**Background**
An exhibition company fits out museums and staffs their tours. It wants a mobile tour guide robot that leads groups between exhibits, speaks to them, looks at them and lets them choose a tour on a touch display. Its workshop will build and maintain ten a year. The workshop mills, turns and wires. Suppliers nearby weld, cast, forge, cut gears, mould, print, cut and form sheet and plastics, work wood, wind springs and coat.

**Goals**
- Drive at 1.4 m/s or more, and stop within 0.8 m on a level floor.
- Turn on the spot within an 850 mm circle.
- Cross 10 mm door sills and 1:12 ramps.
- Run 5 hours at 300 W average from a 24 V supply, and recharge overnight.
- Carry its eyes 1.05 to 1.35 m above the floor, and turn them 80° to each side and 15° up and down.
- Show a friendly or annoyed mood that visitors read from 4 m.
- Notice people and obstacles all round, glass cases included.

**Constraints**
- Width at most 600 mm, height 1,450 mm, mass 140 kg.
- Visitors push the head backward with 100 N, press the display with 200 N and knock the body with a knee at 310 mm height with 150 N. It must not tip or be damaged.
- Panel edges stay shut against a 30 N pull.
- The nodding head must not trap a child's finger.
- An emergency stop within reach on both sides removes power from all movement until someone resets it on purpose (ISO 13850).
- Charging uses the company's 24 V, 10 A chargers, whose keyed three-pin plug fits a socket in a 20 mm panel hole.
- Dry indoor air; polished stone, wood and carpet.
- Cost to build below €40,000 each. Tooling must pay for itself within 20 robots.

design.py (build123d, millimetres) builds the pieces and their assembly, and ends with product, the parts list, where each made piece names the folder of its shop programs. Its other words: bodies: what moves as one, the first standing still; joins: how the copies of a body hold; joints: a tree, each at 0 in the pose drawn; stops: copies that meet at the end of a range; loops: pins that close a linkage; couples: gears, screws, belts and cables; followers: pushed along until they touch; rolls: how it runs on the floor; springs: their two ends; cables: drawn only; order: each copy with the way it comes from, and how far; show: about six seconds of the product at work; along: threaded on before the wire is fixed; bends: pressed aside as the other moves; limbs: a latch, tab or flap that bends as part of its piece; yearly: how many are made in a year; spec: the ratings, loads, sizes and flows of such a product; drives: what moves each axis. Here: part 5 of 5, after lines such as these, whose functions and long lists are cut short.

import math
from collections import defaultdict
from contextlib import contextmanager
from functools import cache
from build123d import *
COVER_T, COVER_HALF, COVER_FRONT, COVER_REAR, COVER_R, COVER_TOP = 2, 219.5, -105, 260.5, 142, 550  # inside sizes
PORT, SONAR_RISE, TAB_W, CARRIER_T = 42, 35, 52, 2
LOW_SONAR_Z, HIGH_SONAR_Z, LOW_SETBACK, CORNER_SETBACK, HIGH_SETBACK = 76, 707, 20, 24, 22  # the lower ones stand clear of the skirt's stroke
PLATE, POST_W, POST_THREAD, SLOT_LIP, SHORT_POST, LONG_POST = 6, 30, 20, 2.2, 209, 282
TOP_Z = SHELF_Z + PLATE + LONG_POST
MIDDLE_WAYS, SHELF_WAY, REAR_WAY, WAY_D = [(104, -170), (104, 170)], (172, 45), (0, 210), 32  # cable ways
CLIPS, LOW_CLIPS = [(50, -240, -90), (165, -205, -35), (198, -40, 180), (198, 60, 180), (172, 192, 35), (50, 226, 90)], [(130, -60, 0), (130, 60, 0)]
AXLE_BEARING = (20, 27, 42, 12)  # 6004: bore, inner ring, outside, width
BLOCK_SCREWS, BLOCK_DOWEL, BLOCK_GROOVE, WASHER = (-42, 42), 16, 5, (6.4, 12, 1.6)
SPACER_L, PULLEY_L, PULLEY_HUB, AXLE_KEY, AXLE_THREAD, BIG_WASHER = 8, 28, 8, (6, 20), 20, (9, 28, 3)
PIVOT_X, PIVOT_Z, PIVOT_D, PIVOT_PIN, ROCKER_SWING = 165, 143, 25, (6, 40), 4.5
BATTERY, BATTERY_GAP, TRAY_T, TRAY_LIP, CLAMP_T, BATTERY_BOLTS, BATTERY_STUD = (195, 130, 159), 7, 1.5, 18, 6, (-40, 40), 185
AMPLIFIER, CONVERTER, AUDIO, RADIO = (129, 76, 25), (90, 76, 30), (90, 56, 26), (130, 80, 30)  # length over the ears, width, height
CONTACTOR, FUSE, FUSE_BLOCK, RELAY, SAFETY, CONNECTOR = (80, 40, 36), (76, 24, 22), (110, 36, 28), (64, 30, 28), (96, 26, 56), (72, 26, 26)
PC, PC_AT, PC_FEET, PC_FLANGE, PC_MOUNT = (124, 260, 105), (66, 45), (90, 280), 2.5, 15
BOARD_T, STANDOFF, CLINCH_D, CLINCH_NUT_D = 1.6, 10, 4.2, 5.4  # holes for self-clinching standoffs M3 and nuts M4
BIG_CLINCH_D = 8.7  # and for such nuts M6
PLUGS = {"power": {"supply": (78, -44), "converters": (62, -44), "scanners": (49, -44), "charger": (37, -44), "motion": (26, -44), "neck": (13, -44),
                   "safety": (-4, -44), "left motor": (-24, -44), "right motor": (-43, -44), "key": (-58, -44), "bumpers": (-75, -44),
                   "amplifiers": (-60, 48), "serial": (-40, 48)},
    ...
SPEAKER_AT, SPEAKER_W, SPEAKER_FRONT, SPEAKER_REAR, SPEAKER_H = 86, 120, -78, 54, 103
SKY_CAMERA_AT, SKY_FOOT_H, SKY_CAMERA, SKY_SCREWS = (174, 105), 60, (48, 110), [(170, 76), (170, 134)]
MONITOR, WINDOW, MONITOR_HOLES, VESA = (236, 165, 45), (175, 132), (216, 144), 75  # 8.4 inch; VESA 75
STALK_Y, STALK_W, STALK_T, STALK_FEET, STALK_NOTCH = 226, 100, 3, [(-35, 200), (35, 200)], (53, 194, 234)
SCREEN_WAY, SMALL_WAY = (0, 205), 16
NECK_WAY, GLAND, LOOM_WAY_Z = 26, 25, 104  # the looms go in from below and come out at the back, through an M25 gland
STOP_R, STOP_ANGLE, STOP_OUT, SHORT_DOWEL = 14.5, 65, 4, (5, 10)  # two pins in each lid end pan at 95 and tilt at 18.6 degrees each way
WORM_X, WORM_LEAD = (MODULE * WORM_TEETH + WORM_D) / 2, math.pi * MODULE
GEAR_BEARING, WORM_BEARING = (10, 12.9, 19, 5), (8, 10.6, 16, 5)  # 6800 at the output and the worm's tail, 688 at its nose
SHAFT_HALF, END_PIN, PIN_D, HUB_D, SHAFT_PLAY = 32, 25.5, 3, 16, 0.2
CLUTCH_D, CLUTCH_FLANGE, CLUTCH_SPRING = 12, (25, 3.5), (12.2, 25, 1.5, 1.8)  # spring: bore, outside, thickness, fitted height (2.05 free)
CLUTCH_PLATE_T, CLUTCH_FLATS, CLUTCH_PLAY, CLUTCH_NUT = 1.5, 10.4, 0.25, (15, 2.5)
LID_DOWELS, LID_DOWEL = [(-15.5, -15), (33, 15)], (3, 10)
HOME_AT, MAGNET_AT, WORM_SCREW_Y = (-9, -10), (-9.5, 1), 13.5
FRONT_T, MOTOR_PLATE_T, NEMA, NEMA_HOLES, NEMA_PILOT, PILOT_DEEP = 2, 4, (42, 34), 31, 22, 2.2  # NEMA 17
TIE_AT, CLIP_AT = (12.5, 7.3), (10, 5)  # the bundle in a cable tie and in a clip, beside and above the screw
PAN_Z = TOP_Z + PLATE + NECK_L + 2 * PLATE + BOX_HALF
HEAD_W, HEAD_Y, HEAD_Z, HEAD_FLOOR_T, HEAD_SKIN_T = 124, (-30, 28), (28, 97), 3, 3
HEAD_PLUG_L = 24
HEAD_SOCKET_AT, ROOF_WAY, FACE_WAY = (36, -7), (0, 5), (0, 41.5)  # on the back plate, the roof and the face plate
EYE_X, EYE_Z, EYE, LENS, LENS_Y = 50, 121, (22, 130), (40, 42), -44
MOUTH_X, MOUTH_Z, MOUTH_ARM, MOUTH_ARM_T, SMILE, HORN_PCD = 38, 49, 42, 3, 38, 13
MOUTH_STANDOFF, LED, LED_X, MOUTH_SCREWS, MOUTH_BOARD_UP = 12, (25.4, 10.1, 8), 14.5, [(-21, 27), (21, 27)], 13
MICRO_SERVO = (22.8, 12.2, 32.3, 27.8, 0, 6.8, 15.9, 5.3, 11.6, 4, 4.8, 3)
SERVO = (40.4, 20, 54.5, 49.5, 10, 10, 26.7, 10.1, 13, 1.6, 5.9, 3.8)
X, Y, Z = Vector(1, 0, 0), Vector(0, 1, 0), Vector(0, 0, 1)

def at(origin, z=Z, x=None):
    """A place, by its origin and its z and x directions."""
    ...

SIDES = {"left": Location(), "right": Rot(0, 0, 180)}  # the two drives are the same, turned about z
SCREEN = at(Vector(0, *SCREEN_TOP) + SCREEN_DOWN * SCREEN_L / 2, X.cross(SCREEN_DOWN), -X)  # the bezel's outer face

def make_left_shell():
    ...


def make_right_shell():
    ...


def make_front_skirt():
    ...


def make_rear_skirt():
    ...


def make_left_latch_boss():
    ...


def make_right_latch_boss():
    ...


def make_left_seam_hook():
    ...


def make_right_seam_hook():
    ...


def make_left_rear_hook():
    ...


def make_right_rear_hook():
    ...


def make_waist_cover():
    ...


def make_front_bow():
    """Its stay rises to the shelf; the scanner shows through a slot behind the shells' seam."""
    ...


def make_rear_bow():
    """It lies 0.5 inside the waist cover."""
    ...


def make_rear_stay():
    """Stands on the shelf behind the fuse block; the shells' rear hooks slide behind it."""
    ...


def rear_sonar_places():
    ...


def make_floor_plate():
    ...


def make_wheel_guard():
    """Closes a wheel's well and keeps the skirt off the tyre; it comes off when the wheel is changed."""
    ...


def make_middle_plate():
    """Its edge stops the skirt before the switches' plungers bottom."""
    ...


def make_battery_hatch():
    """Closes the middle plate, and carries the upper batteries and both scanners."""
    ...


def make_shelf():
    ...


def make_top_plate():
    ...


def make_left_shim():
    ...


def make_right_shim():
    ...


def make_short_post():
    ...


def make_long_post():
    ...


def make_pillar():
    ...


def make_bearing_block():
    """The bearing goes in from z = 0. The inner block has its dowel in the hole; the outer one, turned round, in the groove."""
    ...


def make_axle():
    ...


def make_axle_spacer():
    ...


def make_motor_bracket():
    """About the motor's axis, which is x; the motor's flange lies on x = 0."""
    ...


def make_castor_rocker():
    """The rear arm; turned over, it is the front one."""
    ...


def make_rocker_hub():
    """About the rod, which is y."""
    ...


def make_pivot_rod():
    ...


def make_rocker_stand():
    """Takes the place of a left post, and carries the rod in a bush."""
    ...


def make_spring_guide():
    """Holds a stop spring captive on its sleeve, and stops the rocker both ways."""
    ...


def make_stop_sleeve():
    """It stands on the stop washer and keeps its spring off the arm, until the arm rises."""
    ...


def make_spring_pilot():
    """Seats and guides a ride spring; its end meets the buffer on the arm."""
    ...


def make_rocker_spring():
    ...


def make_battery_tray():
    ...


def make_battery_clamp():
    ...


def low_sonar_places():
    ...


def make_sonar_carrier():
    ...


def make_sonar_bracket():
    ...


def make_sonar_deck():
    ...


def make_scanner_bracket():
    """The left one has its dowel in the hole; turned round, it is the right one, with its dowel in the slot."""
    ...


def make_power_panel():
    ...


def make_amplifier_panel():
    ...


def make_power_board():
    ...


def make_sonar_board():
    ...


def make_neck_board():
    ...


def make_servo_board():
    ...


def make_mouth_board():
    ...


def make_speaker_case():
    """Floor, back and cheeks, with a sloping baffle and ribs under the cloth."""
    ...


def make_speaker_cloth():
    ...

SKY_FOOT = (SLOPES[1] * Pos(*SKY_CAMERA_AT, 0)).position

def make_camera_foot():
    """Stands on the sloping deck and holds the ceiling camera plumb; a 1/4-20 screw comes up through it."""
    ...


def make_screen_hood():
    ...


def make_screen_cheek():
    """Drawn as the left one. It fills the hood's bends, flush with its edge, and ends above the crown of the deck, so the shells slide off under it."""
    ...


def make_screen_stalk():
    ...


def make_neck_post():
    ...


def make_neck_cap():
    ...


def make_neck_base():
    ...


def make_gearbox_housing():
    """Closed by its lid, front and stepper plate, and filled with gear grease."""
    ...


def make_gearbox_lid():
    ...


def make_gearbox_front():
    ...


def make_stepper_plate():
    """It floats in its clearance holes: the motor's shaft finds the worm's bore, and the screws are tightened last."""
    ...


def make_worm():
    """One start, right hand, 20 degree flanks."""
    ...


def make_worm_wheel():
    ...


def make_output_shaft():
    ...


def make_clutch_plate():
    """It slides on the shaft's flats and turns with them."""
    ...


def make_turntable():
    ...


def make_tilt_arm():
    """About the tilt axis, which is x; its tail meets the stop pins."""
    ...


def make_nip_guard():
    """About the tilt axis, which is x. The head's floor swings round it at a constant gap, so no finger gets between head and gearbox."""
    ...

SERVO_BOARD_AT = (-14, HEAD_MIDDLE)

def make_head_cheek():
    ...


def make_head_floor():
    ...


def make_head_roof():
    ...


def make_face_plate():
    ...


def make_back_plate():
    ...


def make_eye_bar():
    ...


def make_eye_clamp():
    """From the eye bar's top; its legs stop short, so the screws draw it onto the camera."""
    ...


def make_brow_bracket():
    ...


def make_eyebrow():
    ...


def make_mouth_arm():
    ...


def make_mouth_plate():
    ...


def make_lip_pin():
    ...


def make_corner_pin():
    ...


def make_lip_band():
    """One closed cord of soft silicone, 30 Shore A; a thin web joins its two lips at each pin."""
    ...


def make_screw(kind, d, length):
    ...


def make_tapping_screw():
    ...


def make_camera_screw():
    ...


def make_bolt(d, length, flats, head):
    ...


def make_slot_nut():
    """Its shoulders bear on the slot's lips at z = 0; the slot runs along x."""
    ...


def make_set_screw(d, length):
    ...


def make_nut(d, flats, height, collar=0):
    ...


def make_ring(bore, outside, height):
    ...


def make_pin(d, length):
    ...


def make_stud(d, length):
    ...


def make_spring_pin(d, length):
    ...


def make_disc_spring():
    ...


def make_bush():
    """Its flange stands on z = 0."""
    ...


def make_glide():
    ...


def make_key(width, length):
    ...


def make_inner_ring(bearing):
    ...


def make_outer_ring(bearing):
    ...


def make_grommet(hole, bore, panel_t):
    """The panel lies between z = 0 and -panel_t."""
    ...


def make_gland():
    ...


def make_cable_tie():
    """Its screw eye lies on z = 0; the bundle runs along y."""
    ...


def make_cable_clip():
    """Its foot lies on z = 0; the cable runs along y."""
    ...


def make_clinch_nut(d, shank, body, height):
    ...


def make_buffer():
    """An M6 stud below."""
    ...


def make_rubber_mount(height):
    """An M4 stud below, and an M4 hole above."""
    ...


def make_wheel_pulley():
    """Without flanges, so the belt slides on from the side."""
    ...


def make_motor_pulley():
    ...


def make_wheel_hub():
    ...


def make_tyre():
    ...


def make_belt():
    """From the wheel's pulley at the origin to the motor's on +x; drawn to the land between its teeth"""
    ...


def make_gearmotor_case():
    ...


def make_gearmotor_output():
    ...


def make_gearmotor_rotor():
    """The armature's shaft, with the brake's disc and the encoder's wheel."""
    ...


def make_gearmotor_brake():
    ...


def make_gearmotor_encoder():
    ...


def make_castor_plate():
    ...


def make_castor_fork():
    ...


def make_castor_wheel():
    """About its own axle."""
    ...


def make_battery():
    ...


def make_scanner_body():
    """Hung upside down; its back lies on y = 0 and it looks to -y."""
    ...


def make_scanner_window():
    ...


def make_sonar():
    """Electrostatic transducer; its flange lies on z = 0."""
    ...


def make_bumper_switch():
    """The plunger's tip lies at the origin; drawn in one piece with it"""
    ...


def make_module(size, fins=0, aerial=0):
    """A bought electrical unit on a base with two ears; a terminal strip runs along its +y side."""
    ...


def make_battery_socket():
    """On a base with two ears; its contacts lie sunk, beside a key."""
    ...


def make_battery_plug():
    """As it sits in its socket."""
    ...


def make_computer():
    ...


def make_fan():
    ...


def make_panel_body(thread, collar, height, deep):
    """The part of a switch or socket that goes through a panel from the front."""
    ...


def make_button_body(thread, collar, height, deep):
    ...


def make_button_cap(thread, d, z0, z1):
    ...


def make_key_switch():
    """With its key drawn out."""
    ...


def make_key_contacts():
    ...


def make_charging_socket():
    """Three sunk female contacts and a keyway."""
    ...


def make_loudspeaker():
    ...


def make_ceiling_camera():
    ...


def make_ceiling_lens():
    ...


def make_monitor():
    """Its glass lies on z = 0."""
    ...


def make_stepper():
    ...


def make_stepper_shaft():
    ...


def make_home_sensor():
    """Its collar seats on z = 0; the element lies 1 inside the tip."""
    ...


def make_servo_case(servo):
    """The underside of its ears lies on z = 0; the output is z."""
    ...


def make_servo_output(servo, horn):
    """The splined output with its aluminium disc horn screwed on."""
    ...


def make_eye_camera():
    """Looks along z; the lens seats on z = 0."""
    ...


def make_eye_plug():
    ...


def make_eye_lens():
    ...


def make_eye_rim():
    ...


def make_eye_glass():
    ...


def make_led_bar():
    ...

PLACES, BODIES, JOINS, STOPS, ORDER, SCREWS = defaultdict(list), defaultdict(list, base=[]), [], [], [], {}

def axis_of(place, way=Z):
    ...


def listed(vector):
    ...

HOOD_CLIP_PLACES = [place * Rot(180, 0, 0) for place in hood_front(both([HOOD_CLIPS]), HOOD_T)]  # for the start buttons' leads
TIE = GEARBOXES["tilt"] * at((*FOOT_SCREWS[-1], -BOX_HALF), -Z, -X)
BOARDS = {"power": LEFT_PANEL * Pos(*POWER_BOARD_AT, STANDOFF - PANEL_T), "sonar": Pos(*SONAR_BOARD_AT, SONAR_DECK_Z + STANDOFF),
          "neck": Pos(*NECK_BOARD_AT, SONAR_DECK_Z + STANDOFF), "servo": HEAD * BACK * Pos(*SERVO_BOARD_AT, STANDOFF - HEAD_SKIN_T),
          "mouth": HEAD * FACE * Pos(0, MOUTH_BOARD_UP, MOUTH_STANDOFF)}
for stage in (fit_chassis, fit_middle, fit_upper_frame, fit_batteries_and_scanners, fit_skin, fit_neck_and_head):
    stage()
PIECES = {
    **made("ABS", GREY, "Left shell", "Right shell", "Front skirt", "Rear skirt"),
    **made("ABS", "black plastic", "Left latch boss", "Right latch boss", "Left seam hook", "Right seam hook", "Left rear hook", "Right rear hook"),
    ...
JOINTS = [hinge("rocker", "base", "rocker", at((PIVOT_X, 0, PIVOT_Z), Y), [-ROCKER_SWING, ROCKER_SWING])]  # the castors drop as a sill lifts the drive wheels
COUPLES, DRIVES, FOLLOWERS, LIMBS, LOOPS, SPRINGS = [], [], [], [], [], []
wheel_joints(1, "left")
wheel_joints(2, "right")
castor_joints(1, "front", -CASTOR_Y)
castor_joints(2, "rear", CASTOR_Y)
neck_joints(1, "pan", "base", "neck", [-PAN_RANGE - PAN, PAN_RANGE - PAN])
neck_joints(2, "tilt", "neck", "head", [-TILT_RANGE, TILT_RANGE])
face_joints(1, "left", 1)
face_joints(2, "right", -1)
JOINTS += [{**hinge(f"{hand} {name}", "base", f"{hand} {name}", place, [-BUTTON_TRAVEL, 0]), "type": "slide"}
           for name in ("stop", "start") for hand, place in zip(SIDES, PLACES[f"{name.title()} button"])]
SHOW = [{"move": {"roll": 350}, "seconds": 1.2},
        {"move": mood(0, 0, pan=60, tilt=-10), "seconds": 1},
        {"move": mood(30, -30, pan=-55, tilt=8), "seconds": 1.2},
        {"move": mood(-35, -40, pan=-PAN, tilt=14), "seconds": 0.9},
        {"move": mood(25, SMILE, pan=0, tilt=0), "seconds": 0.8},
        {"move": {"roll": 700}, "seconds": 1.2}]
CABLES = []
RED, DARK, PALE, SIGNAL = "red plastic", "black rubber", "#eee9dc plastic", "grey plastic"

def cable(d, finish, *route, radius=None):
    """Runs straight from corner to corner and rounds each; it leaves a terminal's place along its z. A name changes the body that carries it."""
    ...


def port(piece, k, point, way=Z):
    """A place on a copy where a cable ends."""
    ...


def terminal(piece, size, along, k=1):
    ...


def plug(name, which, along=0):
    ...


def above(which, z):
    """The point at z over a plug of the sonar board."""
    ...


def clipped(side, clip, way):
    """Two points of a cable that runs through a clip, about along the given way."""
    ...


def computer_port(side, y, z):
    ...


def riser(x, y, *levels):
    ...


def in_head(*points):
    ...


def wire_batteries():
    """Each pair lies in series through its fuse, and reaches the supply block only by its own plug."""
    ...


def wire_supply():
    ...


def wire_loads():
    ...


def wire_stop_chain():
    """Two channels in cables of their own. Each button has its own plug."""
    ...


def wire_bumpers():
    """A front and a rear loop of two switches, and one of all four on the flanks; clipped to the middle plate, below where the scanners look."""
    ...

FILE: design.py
def wire_sonars():
    """A 38-core loom for the low row and a 34-core one for the high row: each sonar has its own fire and echo cores, and shares the supply."""
    back = lambda k, x: port("Sonar", k, (x, 0, -9), -Z)
    front, rear = len(low_sonar_places()), len(low_sonar_places() + rear_sonar_places())
    for k in (*range(1, front), *range(rear + 1, len(PLACES["Sonar"]))):
        cable(2, SIGNAL, back(k, 6), back(k + 1, -6))
    for s, last, flank_one, corner_one, rear_one in ((1, front, rear, rear - 1, rear - 2), (-1, 1, front + 1, front + 2, front + 3)):
        under = [p for clip in LOW_CLIPS for p in clipped(s, clip, Y)]  # clipped under the middle plate, away from tyre and belt
        cable(3, SIGNAL, back(last, 6 * s), (s * 200, -122, 205), (s * 140, -105, 240), *under, (s * 140, 170, 242), (s * 142, 232, 215), (s * 148, 228, 84), back(corner_one, -6 * s))
        cable(2, SIGNAL, back(corner_one, 6 * s), back(rear_one, -6 * s))
        cable(2, SIGNAL, back(corner_one, -12 * s), (s * 201, 186, LOW_SONAR_Z), back(flank_one, 6 * s))  # past the post
    cable(6, SIGNAL, plug("sonar", "lower"), above("lower", 730), (-115, -100, 730), (-120, -20, 730), *riser(-172, 39, 730, 514),
          (-205, -20, 490), (-200, -156, 340), *riser(-109, -163, 340, 130), (-150, -126, 76), back(1, 0))
    cable(6, SIGNAL, plug("sonar", "upper"), above("upper", 756), (-30, 150, 756), back(rear + 1, -6))
    cable(3, SIGNAL, plug("sonar", "serial"), above("serial", 715), (110, -20, 715), *riser(172, 37, 715, 640), computer_port(1, 37, 640))


def wire_top():
    """The leads of the speakers and the ceiling camera unplug at these units, and pass through the shells' holes."""
    down = lambda x, y, z, end: [*riser(x, y, z, end), computer_port(-1, y, end)]  # through the deck's right way
    cable(3, SIGNAL, plug("neck", "serial"), (-48, 37, 712), *down(-164, 39, 712, 650))
    cable(4, SIGNAL, terminal("Audio amplifier", AUDIO, -20), (-80, 173, 722), (-110, 100, 722), *down(-165, 50, 722, 635))
    cable(4, SIGNAL, terminal("Radio", RADIO, -40), (20, 185, 736), (-100, 90, 736), *down(-170, 54, 736, 620))
    cable(6, DARK, port("Touch screen", 1, (-2, 0, -MONITOR[2]), -Z), (-2, 138, 880), *riser(-2, SCREEN_WAY[1], 862, 770), (-100, 100, 770), *down(-177, 52, 760, 605))
    for k, s in ((1, 1), (2, -1)):
        cable(3, DARK, terminal("Audio amplifier", AUDIO, 8 + s * 8), (-52 + s * 8, 173, 760), *riser(s * SPEAKER_AT, 0, 760, 847), (PLACES["Loudspeaker"][k - 1] * Pos(0, -12, -33)).position)
        held = [(HOOD_CLIP_PLACES[k - 1] * Pos(CLIP_AT[0], y, CLIP_AT[1])).position for y in (-10, 10)]
        cable(2, RED, port("Start button", k, (0, 0, -18)).position, (s * 121, 151, 985), (s * 121, 128, 962), *sorted(held, key=lambda p: -abs(p.X)), (s * 30, 138, 890), port("Touch screen", 1, (s * 10, 0, -MONITOR[2]), -Z))
    cable(3, DARK, port("Ceiling camera", 1, (0, 10, 0), -Z), (SKY_FOOT.X, 114, 870), *riser(SKY_FOOT.X, SKY_CAMERA_AT[1], 852, 790), *riser(172, 53, 750, 625), computer_port(1, 53, 625))
    exit_z, stepper_back = TOP_Z + PLATE + LOOM_WAY_Z, (0, 0, -NEMA[1])
    cable(3, DARK, plug("neck", "pan", -3), (-72, 37, 770), *riser(2, 7, 790, exit_z + 5), (2, 90, exit_z + 5), (WORM_X, 90, PAN_Z), port("Stepper", 1, stepper_back, -Z))
    cable(2, DARK, plug("neck", "pan", 5), (-64, 37, 765), *riser(-2, 8, 785, exit_z + 6), (-3, 70, exit_z + 6), (HOME_AT[0], 70, PAN_Z + HOME_AT[1]), port("Home sensor", 1, (0, 0, 6.5)))
    tied = lambda y: (TIE * Pos(TIE_AT[0], y, TIE_AT[1])).position
    cable(7, PALE, plug("neck", "tilt"), (-94, 37, 755), *riser(-4.5, -2, 765, 850), (-4.5, -16, exit_z - 2), (-4.5, 88, exit_z - 2),
          (-58, 72, 972), (-98, 14, 976), (-106, -2, 1046), "neck", *in_head((-72, -20, -12)), tied(-32), tied(10), radius=30)
    cable(2, DARK, "neck", tied(10), *in_head((-40, 30, -20), (-42, 46, -19.4)), port("Stepper", 2, (0, -NEMA[0] / 2, -20), -Y))
    cable(2, DARK, "neck", tied(10), *in_head((-29, 34, -18), (-29, 46, 4), (HOME_AT[1], 52, -HOME_AT[0])), port("Home sensor", 2, (0, 0, 6.5)))
    cable(7, PALE, plug("sonar", "head"), above("head", 760), (-14, -24, 785), *riser(4.5, -2, 808, 850), (4.5, -16, exit_z - 2), (4.5, 88, exit_z - 2),
          (58, 70, 966), (104, 6, 976), (118, 14, 1056), "head", *in_head((84, 84, 24)), port("Head connector", 1, (0, 0, HEAD_PLUG_L)), radius=30)
    cable(5, SIGNAL, plug("sonar", "computer"), above("computer", 742), (-110, 0, 742), *down(-178, 39, 742, 575))


def wire_head():
    pins = lambda x, y: port("Head connector", 1, (x, y, -14), -Z)
    cable(2, DARK, "head", pins(-3, 0), *in_head((2, 0, 45.5)), plug("servo", "loom"))
    cable(1.5, DARK, "head", plug("servo", "mouth"), *in_head((-18, 0, 45.5), (0, -10, MOUTH_Z + FACE_WAY[1])), BOARDS["mouth"] * at((0, 20.5, BOARD_T + 2.4), Y))  # a side-entry plug
    for k, (s, hand) in enumerate(zip((1, -1), SIDES), 1):
        x = SERVO_BOARD_AT[0] + PLUGS["servo"][f"{hand} brow"][0]
        cable(1.5, "orange plastic", "head", port("Mouth servo", k, (-SERVO[7] - SERVO[0] / 2, 0, -22), -X), *in_head((s * 14, -2, 86)), plug("servo", f"{hand} mouth"))
        for finish, lift in (("orange plastic", 0), ("white plastic", 2)):
            cable(1.8, finish, "head", port("Brow servo", k, (-MICRO_SERVO[7] - MICRO_SERVO[0] / 2, s * (lift - 1), -12), -X),
                  *in_head((s * 18, -62, 150 + lift), (s * (4 + lift), -42, 119 + lift), (s * (1 + lift), 2.5, 124 + lift), (s * (1 + lift), 2.5, 90),
                           (x + 2.54 * (lift - 1), -3, 80 - lift)), plug("servo", f"{hand} brow", 2.54 * (lift - 1)), radius=10)
        cable(3, PALE, "head", port("Eye plug", k, (0, 0, 28)), *in_head((s * 34, 142, EYE_Z + 8), (s * 14, 128, EYE_Z + 8), (s * 3, 60, 122),
                                                                      (s * 2, 7, 122), (s * 2, 7, 86), (12, -3, 58 + 3 * s)), pins(2, -2 * s))


for wiring in (wire_batteries, wire_supply, wire_loads, wire_stop_chain, wire_bumpers, wire_sonars, wire_top, wire_head):
    wiring()


def placed(name, piece):
    return [place * piece for place in PLACES[name]]


if __name__ == "__main__":
    assembly = Compound(children=[
        *placed("Floor plate", make_floor_plate()),  # Floor plate
        *placed("Clinch nut M6", make_clinch_nut(6, BIG_CLINCH_D, 11, 4)),  # Clinch nut M6
        *placed("Washer M6", make_ring(*WASHER)),  # Washer M6
        *placed("Hexagon bolt M6x25", make_bolt(6, 25, 10, 4)),  # Hexagon bolt M6x25
        *placed("Glide", make_glide()),  # Glide
        *placed("Wheel guard", make_wheel_guard()),  # Wheel guard
        *placed("Castor plate", make_castor_plate()),  # Castor plate
        *placed("Castor fork", make_castor_fork()),  # Castor fork
        *placed("Castor wheel", make_castor_wheel()),  # Castor wheel
        *placed("Lock nut M8", make_nut(8, 13, 6.8, 2.4)),  # Lock nut M8
        *placed("Castor rocker", make_castor_rocker()),  # Castor rocker
        *placed("Rocker spring", make_rocker_spring()),  # Rocker spring
        *placed("Spring guide", make_spring_guide()),  # Spring guide
        *placed("Stop sleeve", make_stop_sleeve()),  # Stop sleeve
        *placed("Spring pilot", make_spring_pilot()),  # Spring pilot
        *placed("Rocker buffer", make_buffer()),  # Rocker buffer
        *placed("Stop washer", make_ring(*BIG_WASHER)),  # Stop washer
        *placed("Lock nut M6", make_nut(6, 10, 5.2, 1.8)),  # Lock nut M6
        *placed("Lock nut M4", make_nut(4, 7, 3.2, 1.8)),  # Lock nut M4
        *placed("Pivot rod", make_pivot_rod()),  # Pivot rod
        *placed("Rocker stand", make_rocker_stand()),  # Rocker stand
        *placed("Rocker bush", make_bush()),  # Rocker bush
        *placed("Rocker hub", make_rocker_hub()),  # Rocker hub
        *placed("Pivot pin", make_spring_pin(*PIVOT_PIN)),  # Pivot pin
        *placed("Sonar carrier", make_sonar_carrier()),  # Sonar carrier
        *placed("Sonar ring", make_grommet(PORT, 37.8, CARRIER_T)),  # Sonar ring
        *placed("Sonar", make_sonar()),  # Sonar
        *placed("Sonar bracket", make_sonar_bracket()),  # Sonar bracket
        *placed("Motor bracket", make_motor_bracket()),  # Motor bracket
        *placed("Gearmotor", make_gearmotor_case()),  # Gearmotor
        *placed("Gearmotor brake", make_gearmotor_brake()),  # Gearmotor brake
        *placed("Gearmotor encoder", make_gearmotor_encoder()),  # Gearmotor encoder
        *placed("Gearmotor output", make_gearmotor_output()),  # Gearmotor output
        *placed("Gearmotor rotor", make_gearmotor_rotor()),  # Gearmotor rotor
        *placed("Motor key", make_key(4, 20)),  # Motor key
        *placed("Motor pulley", make_motor_pulley()),  # Motor pulley
        *placed("Axle", make_axle()),  # Axle
        *placed("Bearing block", make_bearing_block()),  # Bearing block
        *placed("Axle bearing outer ring", make_outer_ring(AXLE_BEARING)),  # Axle bearing outer ring
        *placed("Axle bearing inner ring", make_inner_ring(AXLE_BEARING)),  # Axle bearing inner ring
        *placed("Axle spacer", make_axle_spacer()),  # Axle spacer
        *placed("Axle key", make_key(*AXLE_KEY)),  # Axle key
        *placed("Wheel pulley", make_wheel_pulley()),  # Wheel pulley
        *placed("Wheel hub", make_wheel_hub()),  # Wheel hub
        *placed("Tyre", make_tyre()),  # Tyre
        *placed("Axle washer", make_ring(*BIG_WASHER)),  # Axle washer
        *placed("Belt", make_belt()),  # Belt
        *placed("Short post", make_short_post()),  # Short post
        *placed("Battery tray", make_battery_tray()),  # Battery tray
        *placed("Battery stud", make_stud(6, BATTERY_STUD)),  # Battery stud
        *placed("Middle plate", make_middle_plate()),  # Middle plate
        *placed("Long post", make_long_post()),  # Long post
        *placed("Slot nut", make_slot_nut()),  # Slot nut
        *placed("Plate grommet", make_grommet(WAY_D, 26, PLATE)),  # Plate grommet
        *placed("Skirt mount", make_rubber_mount(20)),  # Skirt mount
        *placed("Bumper switch", make_bumper_switch()),  # Bumper switch
        *placed("Short dowel", make_pin(*SHORT_DOWEL)),  # Short dowel
        *placed("Cable clip", make_cable_clip()),  # Cable clip
        *placed("Power panel", make_power_panel()),  # Power panel
        *placed("Standoff M3x10", make_ring(3, CLINCH_D, STANDOFF)),  # Standoff M3x10
        *placed("Amplifier panel", make_amplifier_panel()),  # Amplifier panel
        *placed("Power board", make_power_board()),  # Power board
        *placed("Contactor", make_module(CONTACTOR)),  # Contactor
        *placed("Main fuse", make_module(FUSE)),  # Main fuse
        *placed("Branch fuse", make_module(FUSE)),  # Branch fuse
        *placed("Charge relay", make_module(RELAY)),  # Charge relay
        *placed("Safety relay", make_module(SAFETY)),  # Safety relay
        *placed("Supply block", make_module(CONNECTOR)),  # Supply block
        *placed("Battery socket", make_battery_socket()),  # Battery socket
        *placed("Battery plug", make_battery_plug()),  # Battery plug
        *placed("Fuse block", make_module(FUSE_BLOCK)),  # Fuse block
        *placed("Rear stay", make_rear_stay()),  # Rear stay
        *placed("Cover connector", make_module(CONNECTOR)),  # Cover connector
        *placed("Motor amplifier", make_module(AMPLIFIER)),  # Motor amplifier
        *placed("Converter 12 V", make_module(CONVERTER, fins=7)),  # Converter 12 V
        *placed("Converter 5 V", make_module(CONVERTER, fins=7)),  # Converter 5 V
        *placed("Shelf", make_shelf()),  # Shelf
        *placed("Pillar", make_pillar()),  # Pillar
        *placed("Computer mount", make_rubber_mount(PC_MOUNT)),  # Computer mount
        *placed("Fan", make_fan()),  # Fan
        *placed("Computer", make_computer()),  # Computer
        *placed("Sonar deck", make_sonar_deck()),  # Sonar deck
        *placed("Clinch nut M4", make_clinch_nut(4, CLINCH_NUT_D, 7.9, 2)),  # Clinch nut M4
        *placed("Deck grommet", make_grommet(WAY_D, 26, CARRIER_T)),  # Deck grommet
        *placed("Sonar board", make_sonar_board()),  # Sonar board
        *placed("Neck board", make_neck_board()),  # Neck board
        *placed("Audio amplifier", make_module(AUDIO, fins=5)),  # Audio amplifier
        *placed("Radio", make_module(RADIO, aerial=100)),  # Radio
        *placed("Top plate", make_top_plate()),  # Top plate
        *placed("Speaker grommet", make_grommet(SMALL_WAY, 12, PLATE)),  # Speaker grommet
        *placed("Neck grommet", make_grommet(NECK_WAY, 20, PLATE)),  # Neck grommet
        *placed("Neck post", make_neck_post()),  # Neck post
        *placed("Loom gland", make_gland()),  # Loom gland
        *placed("Screen stalk", make_screen_stalk()),  # Screen stalk
        *placed("Touch screen", make_monitor()),  # Touch screen
        *placed("Screen grommet", make_grommet(SMALL_WAY, 11, PLATE + STALK_T)),  # Screen grommet
        *placed("Left shim", make_left_shim()),  # Left shim
        *placed("Right shim", make_right_shim()),  # Right shim
        *placed("Battery", make_battery()),  # Battery
        *placed("Battery clamp", make_battery_clamp()),  # Battery clamp
        *placed("Battery fuse", make_module(FUSE)),  # Battery fuse
        *placed("Battery hatch", make_battery_hatch()),  # Battery hatch
        *placed("Scanner bracket", make_scanner_bracket()),  # Scanner bracket
        *placed("Laser scanner", make_scanner_body()),  # Laser scanner
        *placed("Scanner window", make_scanner_window()),  # Scanner window
        *placed("Front bow", make_front_bow()),  # Front bow
        *placed("Rear bow", make_rear_bow()),  # Rear bow
        *placed("Front skirt", make_front_skirt()),  # Front skirt
        *placed("Rear skirt", make_rear_skirt()),  # Rear skirt
        *placed("Skirt washer", make_ring(4.3, 12, 1)),  # Skirt washer
        *placed("Waist cover", make_waist_cover()),  # Waist cover
        *placed("Latch grommet", make_grommet(12, 8, COVER_T)),  # Latch grommet
        *placed("Key switch", make_key_switch()),  # Key switch
        *placed("Key switch nut", make_nut(22, 26, 5)),  # Key switch nut
        *placed("Key contacts", make_key_contacts()),  # Key contacts
        *placed("Charging socket", make_charging_socket()),  # Charging socket
        *placed("Charging socket nut", make_nut(20, 23, 3)),  # Charging socket nut
        *placed("Left shell", make_left_shell()),  # Left shell
        *placed("Left latch boss", make_left_latch_boss()),  # Left latch boss
        *placed("Left seam hook", make_left_seam_hook()),  # Left seam hook
        *placed("Left rear hook", make_left_rear_hook()),  # Left rear hook
        *placed("Stop button", make_button_body(16, 20, 2.5, 28)),  # Stop button
        *placed("Stop button head", make_button_cap(16, 24, 6, 12)),  # Stop button head
        *placed("Stop button nut", make_nut(16, 19, 4)),  # Stop button nut
        *placed("Speaker case", make_speaker_case()),  # Speaker case
        *placed("Loudspeaker", make_loudspeaker()),  # Loudspeaker
        *placed("Tapping screw", make_tapping_screw()),  # Tapping screw
        *placed("Speaker cloth", make_speaker_cloth()),  # Speaker cloth
        *placed("Right shell", make_right_shell()),  # Right shell
        *placed("Right latch boss", make_right_latch_boss()),  # Right latch boss
        *placed("Right seam hook", make_right_seam_hook()),  # Right seam hook
        *placed("Right rear hook", make_right_rear_hook()),  # Right rear hook
        *placed("Camera foot", make_camera_foot()),  # Camera foot
        *placed("Ceiling camera", make_ceiling_camera()),  # Ceiling camera
        *placed("Ceiling lens", make_ceiling_lens()),  # Ceiling lens
        *placed("Camera screw", make_camera_screw()),  # Camera screw
        *placed("Screen hood", make_screen_hood()),  # Screen hood
        *placed("Screen cheek", make_screen_cheek()),  # Screen cheek
        *placed("Start button", make_button_body(12, 16, 2, 18)),  # Start button
        *placed("Start button cap", make_button_cap(12, 13, 5.5, 9)),  # Start button cap
        *placed("Start button nut", make_nut(12, 14, 3)),  # Start button nut
        *placed("Neck cap", make_neck_cap()),  # Neck cap
        *placed("Gearbox housing", make_gearbox_housing()),  # Gearbox housing
        *placed("Gear bearing outer ring", make_outer_ring(GEAR_BEARING)),  # Gear bearing outer ring
        *placed("Gear bearing inner ring", make_inner_ring(GEAR_BEARING)),  # Gear bearing inner ring
        *placed("Worm bearing outer ring", make_outer_ring(WORM_BEARING)),  # Worm bearing outer ring
        *placed("Worm bearing inner ring", make_inner_ring(WORM_BEARING)),  # Worm bearing inner ring
        *placed("Worm", make_worm()),  # Worm
        *placed("Stepper plate", make_stepper_plate()),  # Stepper plate
        *placed("Stepper", make_stepper()),  # Stepper
        *placed("Stepper shaft", make_stepper_shaft()),  # Stepper shaft
        *placed("Output shaft", make_output_shaft()),  # Output shaft
        *placed("Worm wheel", make_worm_wheel()),  # Worm wheel
        *placed("Clutch plate", make_clutch_plate()),  # Clutch plate
        *placed("Clutch spring", make_disc_spring()),  # Clutch spring
        *placed("Clutch nut", make_nut(CLUTCH_D, *CLUTCH_NUT)),  # Clutch nut
        *placed("Lid dowel", make_pin(*LID_DOWEL)),  # Lid dowel
        *placed("Spring pin", make_spring_pin(PIN_D, HUB_D)),  # Spring pin
        *placed("Home magnet", make_pin(3, 2)),  # Home magnet
        *placed("Home sensor", make_home_sensor()),  # Home sensor
        *placed("Gearbox lid", make_gearbox_lid()),  # Gearbox lid
        *placed("Gearbox front", make_gearbox_front()),  # Gearbox front
        *placed("Neck base", make_neck_base()),  # Neck base
        *placed("Turntable", make_turntable()),  # Turntable
        *placed("Cable tie", make_cable_tie()),  # Cable tie
        *placed("Tie washer", make_ring(3.2, 7, 0.5)),  # Tie washer
        *placed("Tilt arm", make_tilt_arm()),  # Tilt arm
        *placed("Nip guard", make_nip_guard()),  # Nip guard
        *placed("Head floor", make_head_floor()),  # Head floor
        *placed("Head cheek", make_head_cheek()),  # Head cheek
        *placed("Face plate", make_face_plate()),  # Face plate
        *placed("Face grommet", make_grommet(6, 4, HEAD_SKIN_T)),  # Face grommet
        *placed("Standoff M3x15", make_ring(3, CLINCH_D, MOUTH_STANDOFF + HEAD_SKIN_T)),  # Standoff M3x15
        *placed("Mouth servo", make_servo_case(SERVO)),  # Mouth servo
        *placed("Mouth servo output", make_servo_output(SERVO, 18)),  # Mouth servo output
        *placed("Mouth board", make_mouth_board()),  # Mouth board
        *placed("LED bar", make_led_bar()),  # LED bar
        *placed("Mouth arm", make_mouth_arm()),  # Mouth arm
        *placed("Nylon spacer", make_ring(3.2, 6, LED[2])),  # Nylon spacer
        *placed("Mouth plate", make_mouth_plate()),  # Mouth plate
        *placed("Lip band", make_lip_band()),  # Lip band
        *placed("Lip pin", make_lip_pin()),  # Lip pin
        *placed("Corner pin", make_corner_pin()),  # Corner pin
        *placed("Back plate", make_back_plate()),  # Back plate
        *placed("Head connector", make_panel_body(16, 18, HEAD_PLUG_L, 14)),  # Head connector
        *placed("Head connector nut", make_nut(16, 19, 3)),  # Head connector nut
        *placed("Servo board", make_servo_board()),  # Servo board
        *placed("Head roof", make_head_roof()),  # Head roof
        *placed("Roof grommet", make_grommet(SMALL_WAY, 11, HEAD_FLOOR_T)),  # Roof grommet
        *placed("Eye bar", make_eye_bar()),  # Eye bar
        *placed("Eye camera", make_eye_camera()),  # Eye camera
        *placed("Eye plug", make_eye_plug()),  # Eye plug
        *placed("Eye lens", make_eye_lens()),  # Eye lens
        *placed("Eye rim", make_eye_rim()),  # Eye rim
        *placed("Eye glass", make_eye_glass()),  # Eye glass
        *placed("Eye clamp", make_eye_clamp()),  # Eye clamp
        *placed("Brow bracket", make_brow_bracket()),  # Brow bracket
        *placed("Brow servo", make_servo_case(MICRO_SERVO)),  # Brow servo
        *placed("Brow servo output", make_servo_output(MICRO_SERVO, 10)),  # Brow servo output
        *placed("Eyebrow", make_eyebrow()),  # Eyebrow
        *placed("Button screw M3x6", make_screw("Button", 3, 6)),  # Button screw M3x6
        *placed("Button screw M3x8", make_screw("Button", 3, 8)),  # Button screw M3x8
        *placed("Button screw M3x10", make_screw("Button", 3, 10)),  # Button screw M3x10
        *placed("Button screw M3x16", make_screw("Button", 3, 16)),  # Button screw M3x16
        *placed("Button screw M4x6", make_screw("Button", 4, 6)),  # Button screw M4x6
        *placed("Button screw M4x8", make_screw("Button", 4, 8)),  # Button screw M4x8
        *placed("Button screw M4x10", make_screw("Button", 4, 10)),  # Button screw M4x10
        *placed("Button screw M4x12", make_screw("Button", 4, 12)),  # Button screw M4x12
        *placed("Button screw M4x16", make_screw("Button", 4, 16)),  # Button screw M4x16
        *placed("Button screw M5x12", make_screw("Button", 5, 12)),  # Button screw M5x12
        *placed("Button screw M5x16", make_screw("Button", 5, 16)),  # Button screw M5x16
        *placed("Button screw M6x10", make_screw("Button", 6, 10)),  # Button screw M6x10
        *placed("Button screw M6x12", make_screw("Button", 6, 12)),  # Button screw M6x12
        *placed("Button screw M6x16", make_screw("Button", 6, 16)),  # Button screw M6x16
        *placed("Button screw M6x20", make_screw("Button", 6, 20)),  # Button screw M6x20
        *placed("Button screw M8x16", make_screw("Button", 8, 16)),  # Button screw M8x16
        *placed("Button screw M8x20", make_screw("Button", 8, 20)),  # Button screw M8x20
        *placed("Button screw M8x30", make_screw("Button", 8, 30)),  # Button screw M8x30
        *placed("Cap screw M2x5", make_screw("Cap", 2, 5)),  # Cap screw M2x5
        *placed("Cap screw M3x10", make_screw("Cap", 3, 10)),  # Cap screw M3x10
        *placed("Cap screw M3x16", make_screw("Cap", 3, 16)),  # Cap screw M3x16
        *placed("Cap screw M3x40", make_screw("Cap", 3, 40)),  # Cap screw M3x40
        *placed("Cap screw M4x20", make_screw("Cap", 4, 20)),  # Cap screw M4x20
        *placed("Cap screw M4x30", make_screw("Cap", 4, 30)),  # Cap screw M4x30
        *placed("Cap screw M5x12", make_screw("Cap", 5, 12)),  # Cap screw M5x12
        *placed("Cap screw M6x20", make_screw("Cap", 6, 20)),  # Cap screw M6x20
        *placed("Countersunk screw M3x6", make_screw("Countersunk", 3, 6)),  # Countersunk screw M3x6
        *placed("Countersunk screw M3x8", make_screw("Countersunk", 3, 8)),  # Countersunk screw M3x8
        *placed("Countersunk screw M3x12", make_screw("Countersunk", 3, 12)),  # Countersunk screw M3x12
        *placed("Countersunk screw M3x25", make_screw("Countersunk", 3, 25)),  # Countersunk screw M3x25
        *placed("Countersunk screw M4x12", make_screw("Countersunk", 4, 12)),  # Countersunk screw M4x12
        *placed("Countersunk screw M5x12", make_screw("Countersunk", 5, 12)),  # Countersunk screw M5x12
        *placed("Countersunk screw M5x16", make_screw("Countersunk", 5, 16)),  # Countersunk screw M5x16
        *placed("Countersunk screw M8x20", make_screw("Countersunk", 8, 20)),  # Countersunk screw M8x20
        *placed("Set screw M3x4", make_set_screw(3, 4)),  # Set screw M3x4
        *placed("Set screw M5x8", make_set_screw(5, 8)),  # Set screw M5x8
        *placed("Set screw M6x16", make_set_screw(6, 16)),  # Set screw M6x16
    ])

product = {
    "name": "Museum tour guide robot",
    "yearly": 10,
    "pieces": PIECES,
    "bodies": dict(BODIES),
    "joins": JOINS,
    "joints": JOINTS,
    "stops": STOPS,
    "couples": COUPLES,
    "limbs": LIMBS,
    "loops": LOOPS,
    "followers": FOLLOWERS,
    "springs": SPRINGS,
    "bends": [[f"Rocker buffer-{k}", f"Spring pilot-{k}"] for k in (1, 2)],
    "rolls": {"along": [0, -1, 0], "wheels": [["left wheel", "Tyre-1"], ["right wheel", "Tyre-2"], ["front castor", "Castor wheel-1"], ["rear castor", "Castor wheel-2"]]},
    "drives": DRIVES,

    # 24 V, 66 Ah: two pairs of 12 V batteries, each in series through a 30 A fuse and by its own 50 A plug to the supply block, then the 40 A
    #   main fuse. From there two contactors in series feed both amplifiers (12 A each, peak 25 A, 6 mm2), and these the wheel motors.
    # The branch fuses serve the third contactor, which feeds the power board (15 A, 2.5 mm2), the charge relay (15 A, thin-walled 1.5 mm2 from the socket on) and the key switch (3 A).
    #   The key turned right closes that contactor, and turned on against its spring resets the safety relay; turned left it only frees
    #   both brakes (0.8 A), so that the robot can be pushed. The charger's plug pulls in the charge relay by its third pin: only then
    #   is the socket joined to the batteries, and the safety relay is off meanwhile.
    # Emergency stop: each button opens both channels of the safety relay, which also finds a short between them. Its three outputs feed one
    #   drive contactor, the other, and the brakes' switch; it resets only when both channels and both contactors have opened. With the first
    #   output the neck board (2 A) and the 5 V converter (5 A) lose their 24 V, so all eight drives are dead until the key resets it.
    #   A watchdog timer and the charge relay break its supply. The computers run on.
    # Power board: fused 24 V to the 12 V converter (7.5 A) and the scanners (2 A). It counts both encoders, commands the amplifiers, which
    #   short their motors between pulses, reads back the brakes' line, and talks to the left computer.
    # Protective stop, by gates on the power board: a scanner's field or a bumper switch at an end that either wheel drives toward, or any of the
    #   four flank switches, blocks the pulses of both wheels, disables the amplifiers and closes both brakes: 0.55 m from full speed. The brakes
    #   open again 2 s after the way is clear or both wheels are set to back off. The skirt's 8 mm serve at creeping pace.
    # 12 V, 12.5 A, from its converter to the fuse block: 7.5 A to each computer, whose fused outlets feed the fans and the ceiling camera,
    #   and 2 A each to audio amplifier, radio, touch screen and, by the sonar board and the head loom, both eye cameras.
    # 5 V, 10 A, from its converter to the sonar board (31 sonars on two looms, 1.5 A fuses), and on by a 3 A fuse and the head loom to the servo board.
    # Neck board: two A4988 drivers (1 A) for pan and tilt, and the inputs of their home sensors.
    # Servo board: pulses and 5 V for both brow servos (0.5 A) and both mouth servos (1.5 A); it passes the speech level to the mouth board.
    # Left computer: scanners, power board, ceiling camera, sonars. Right computer: neck, face, both eyes' video, speech, screen, start buttons, radio.
    "cables": CABLES,
    "order": ORDER,
    "show": SHOW,
    "spec": {"grams": 120000, "size": [None, None, 1250], "volts": 24, "watts": 300, "run_hours": 5,
             "loads": [{"on": "Eye bar-1", "newtons": 100, "way": [0, 1, 0]}, {"on": "Touch screen-1", "newtons": 200, "way": listed(axis_of(SCREEN, -Z))}]},
}
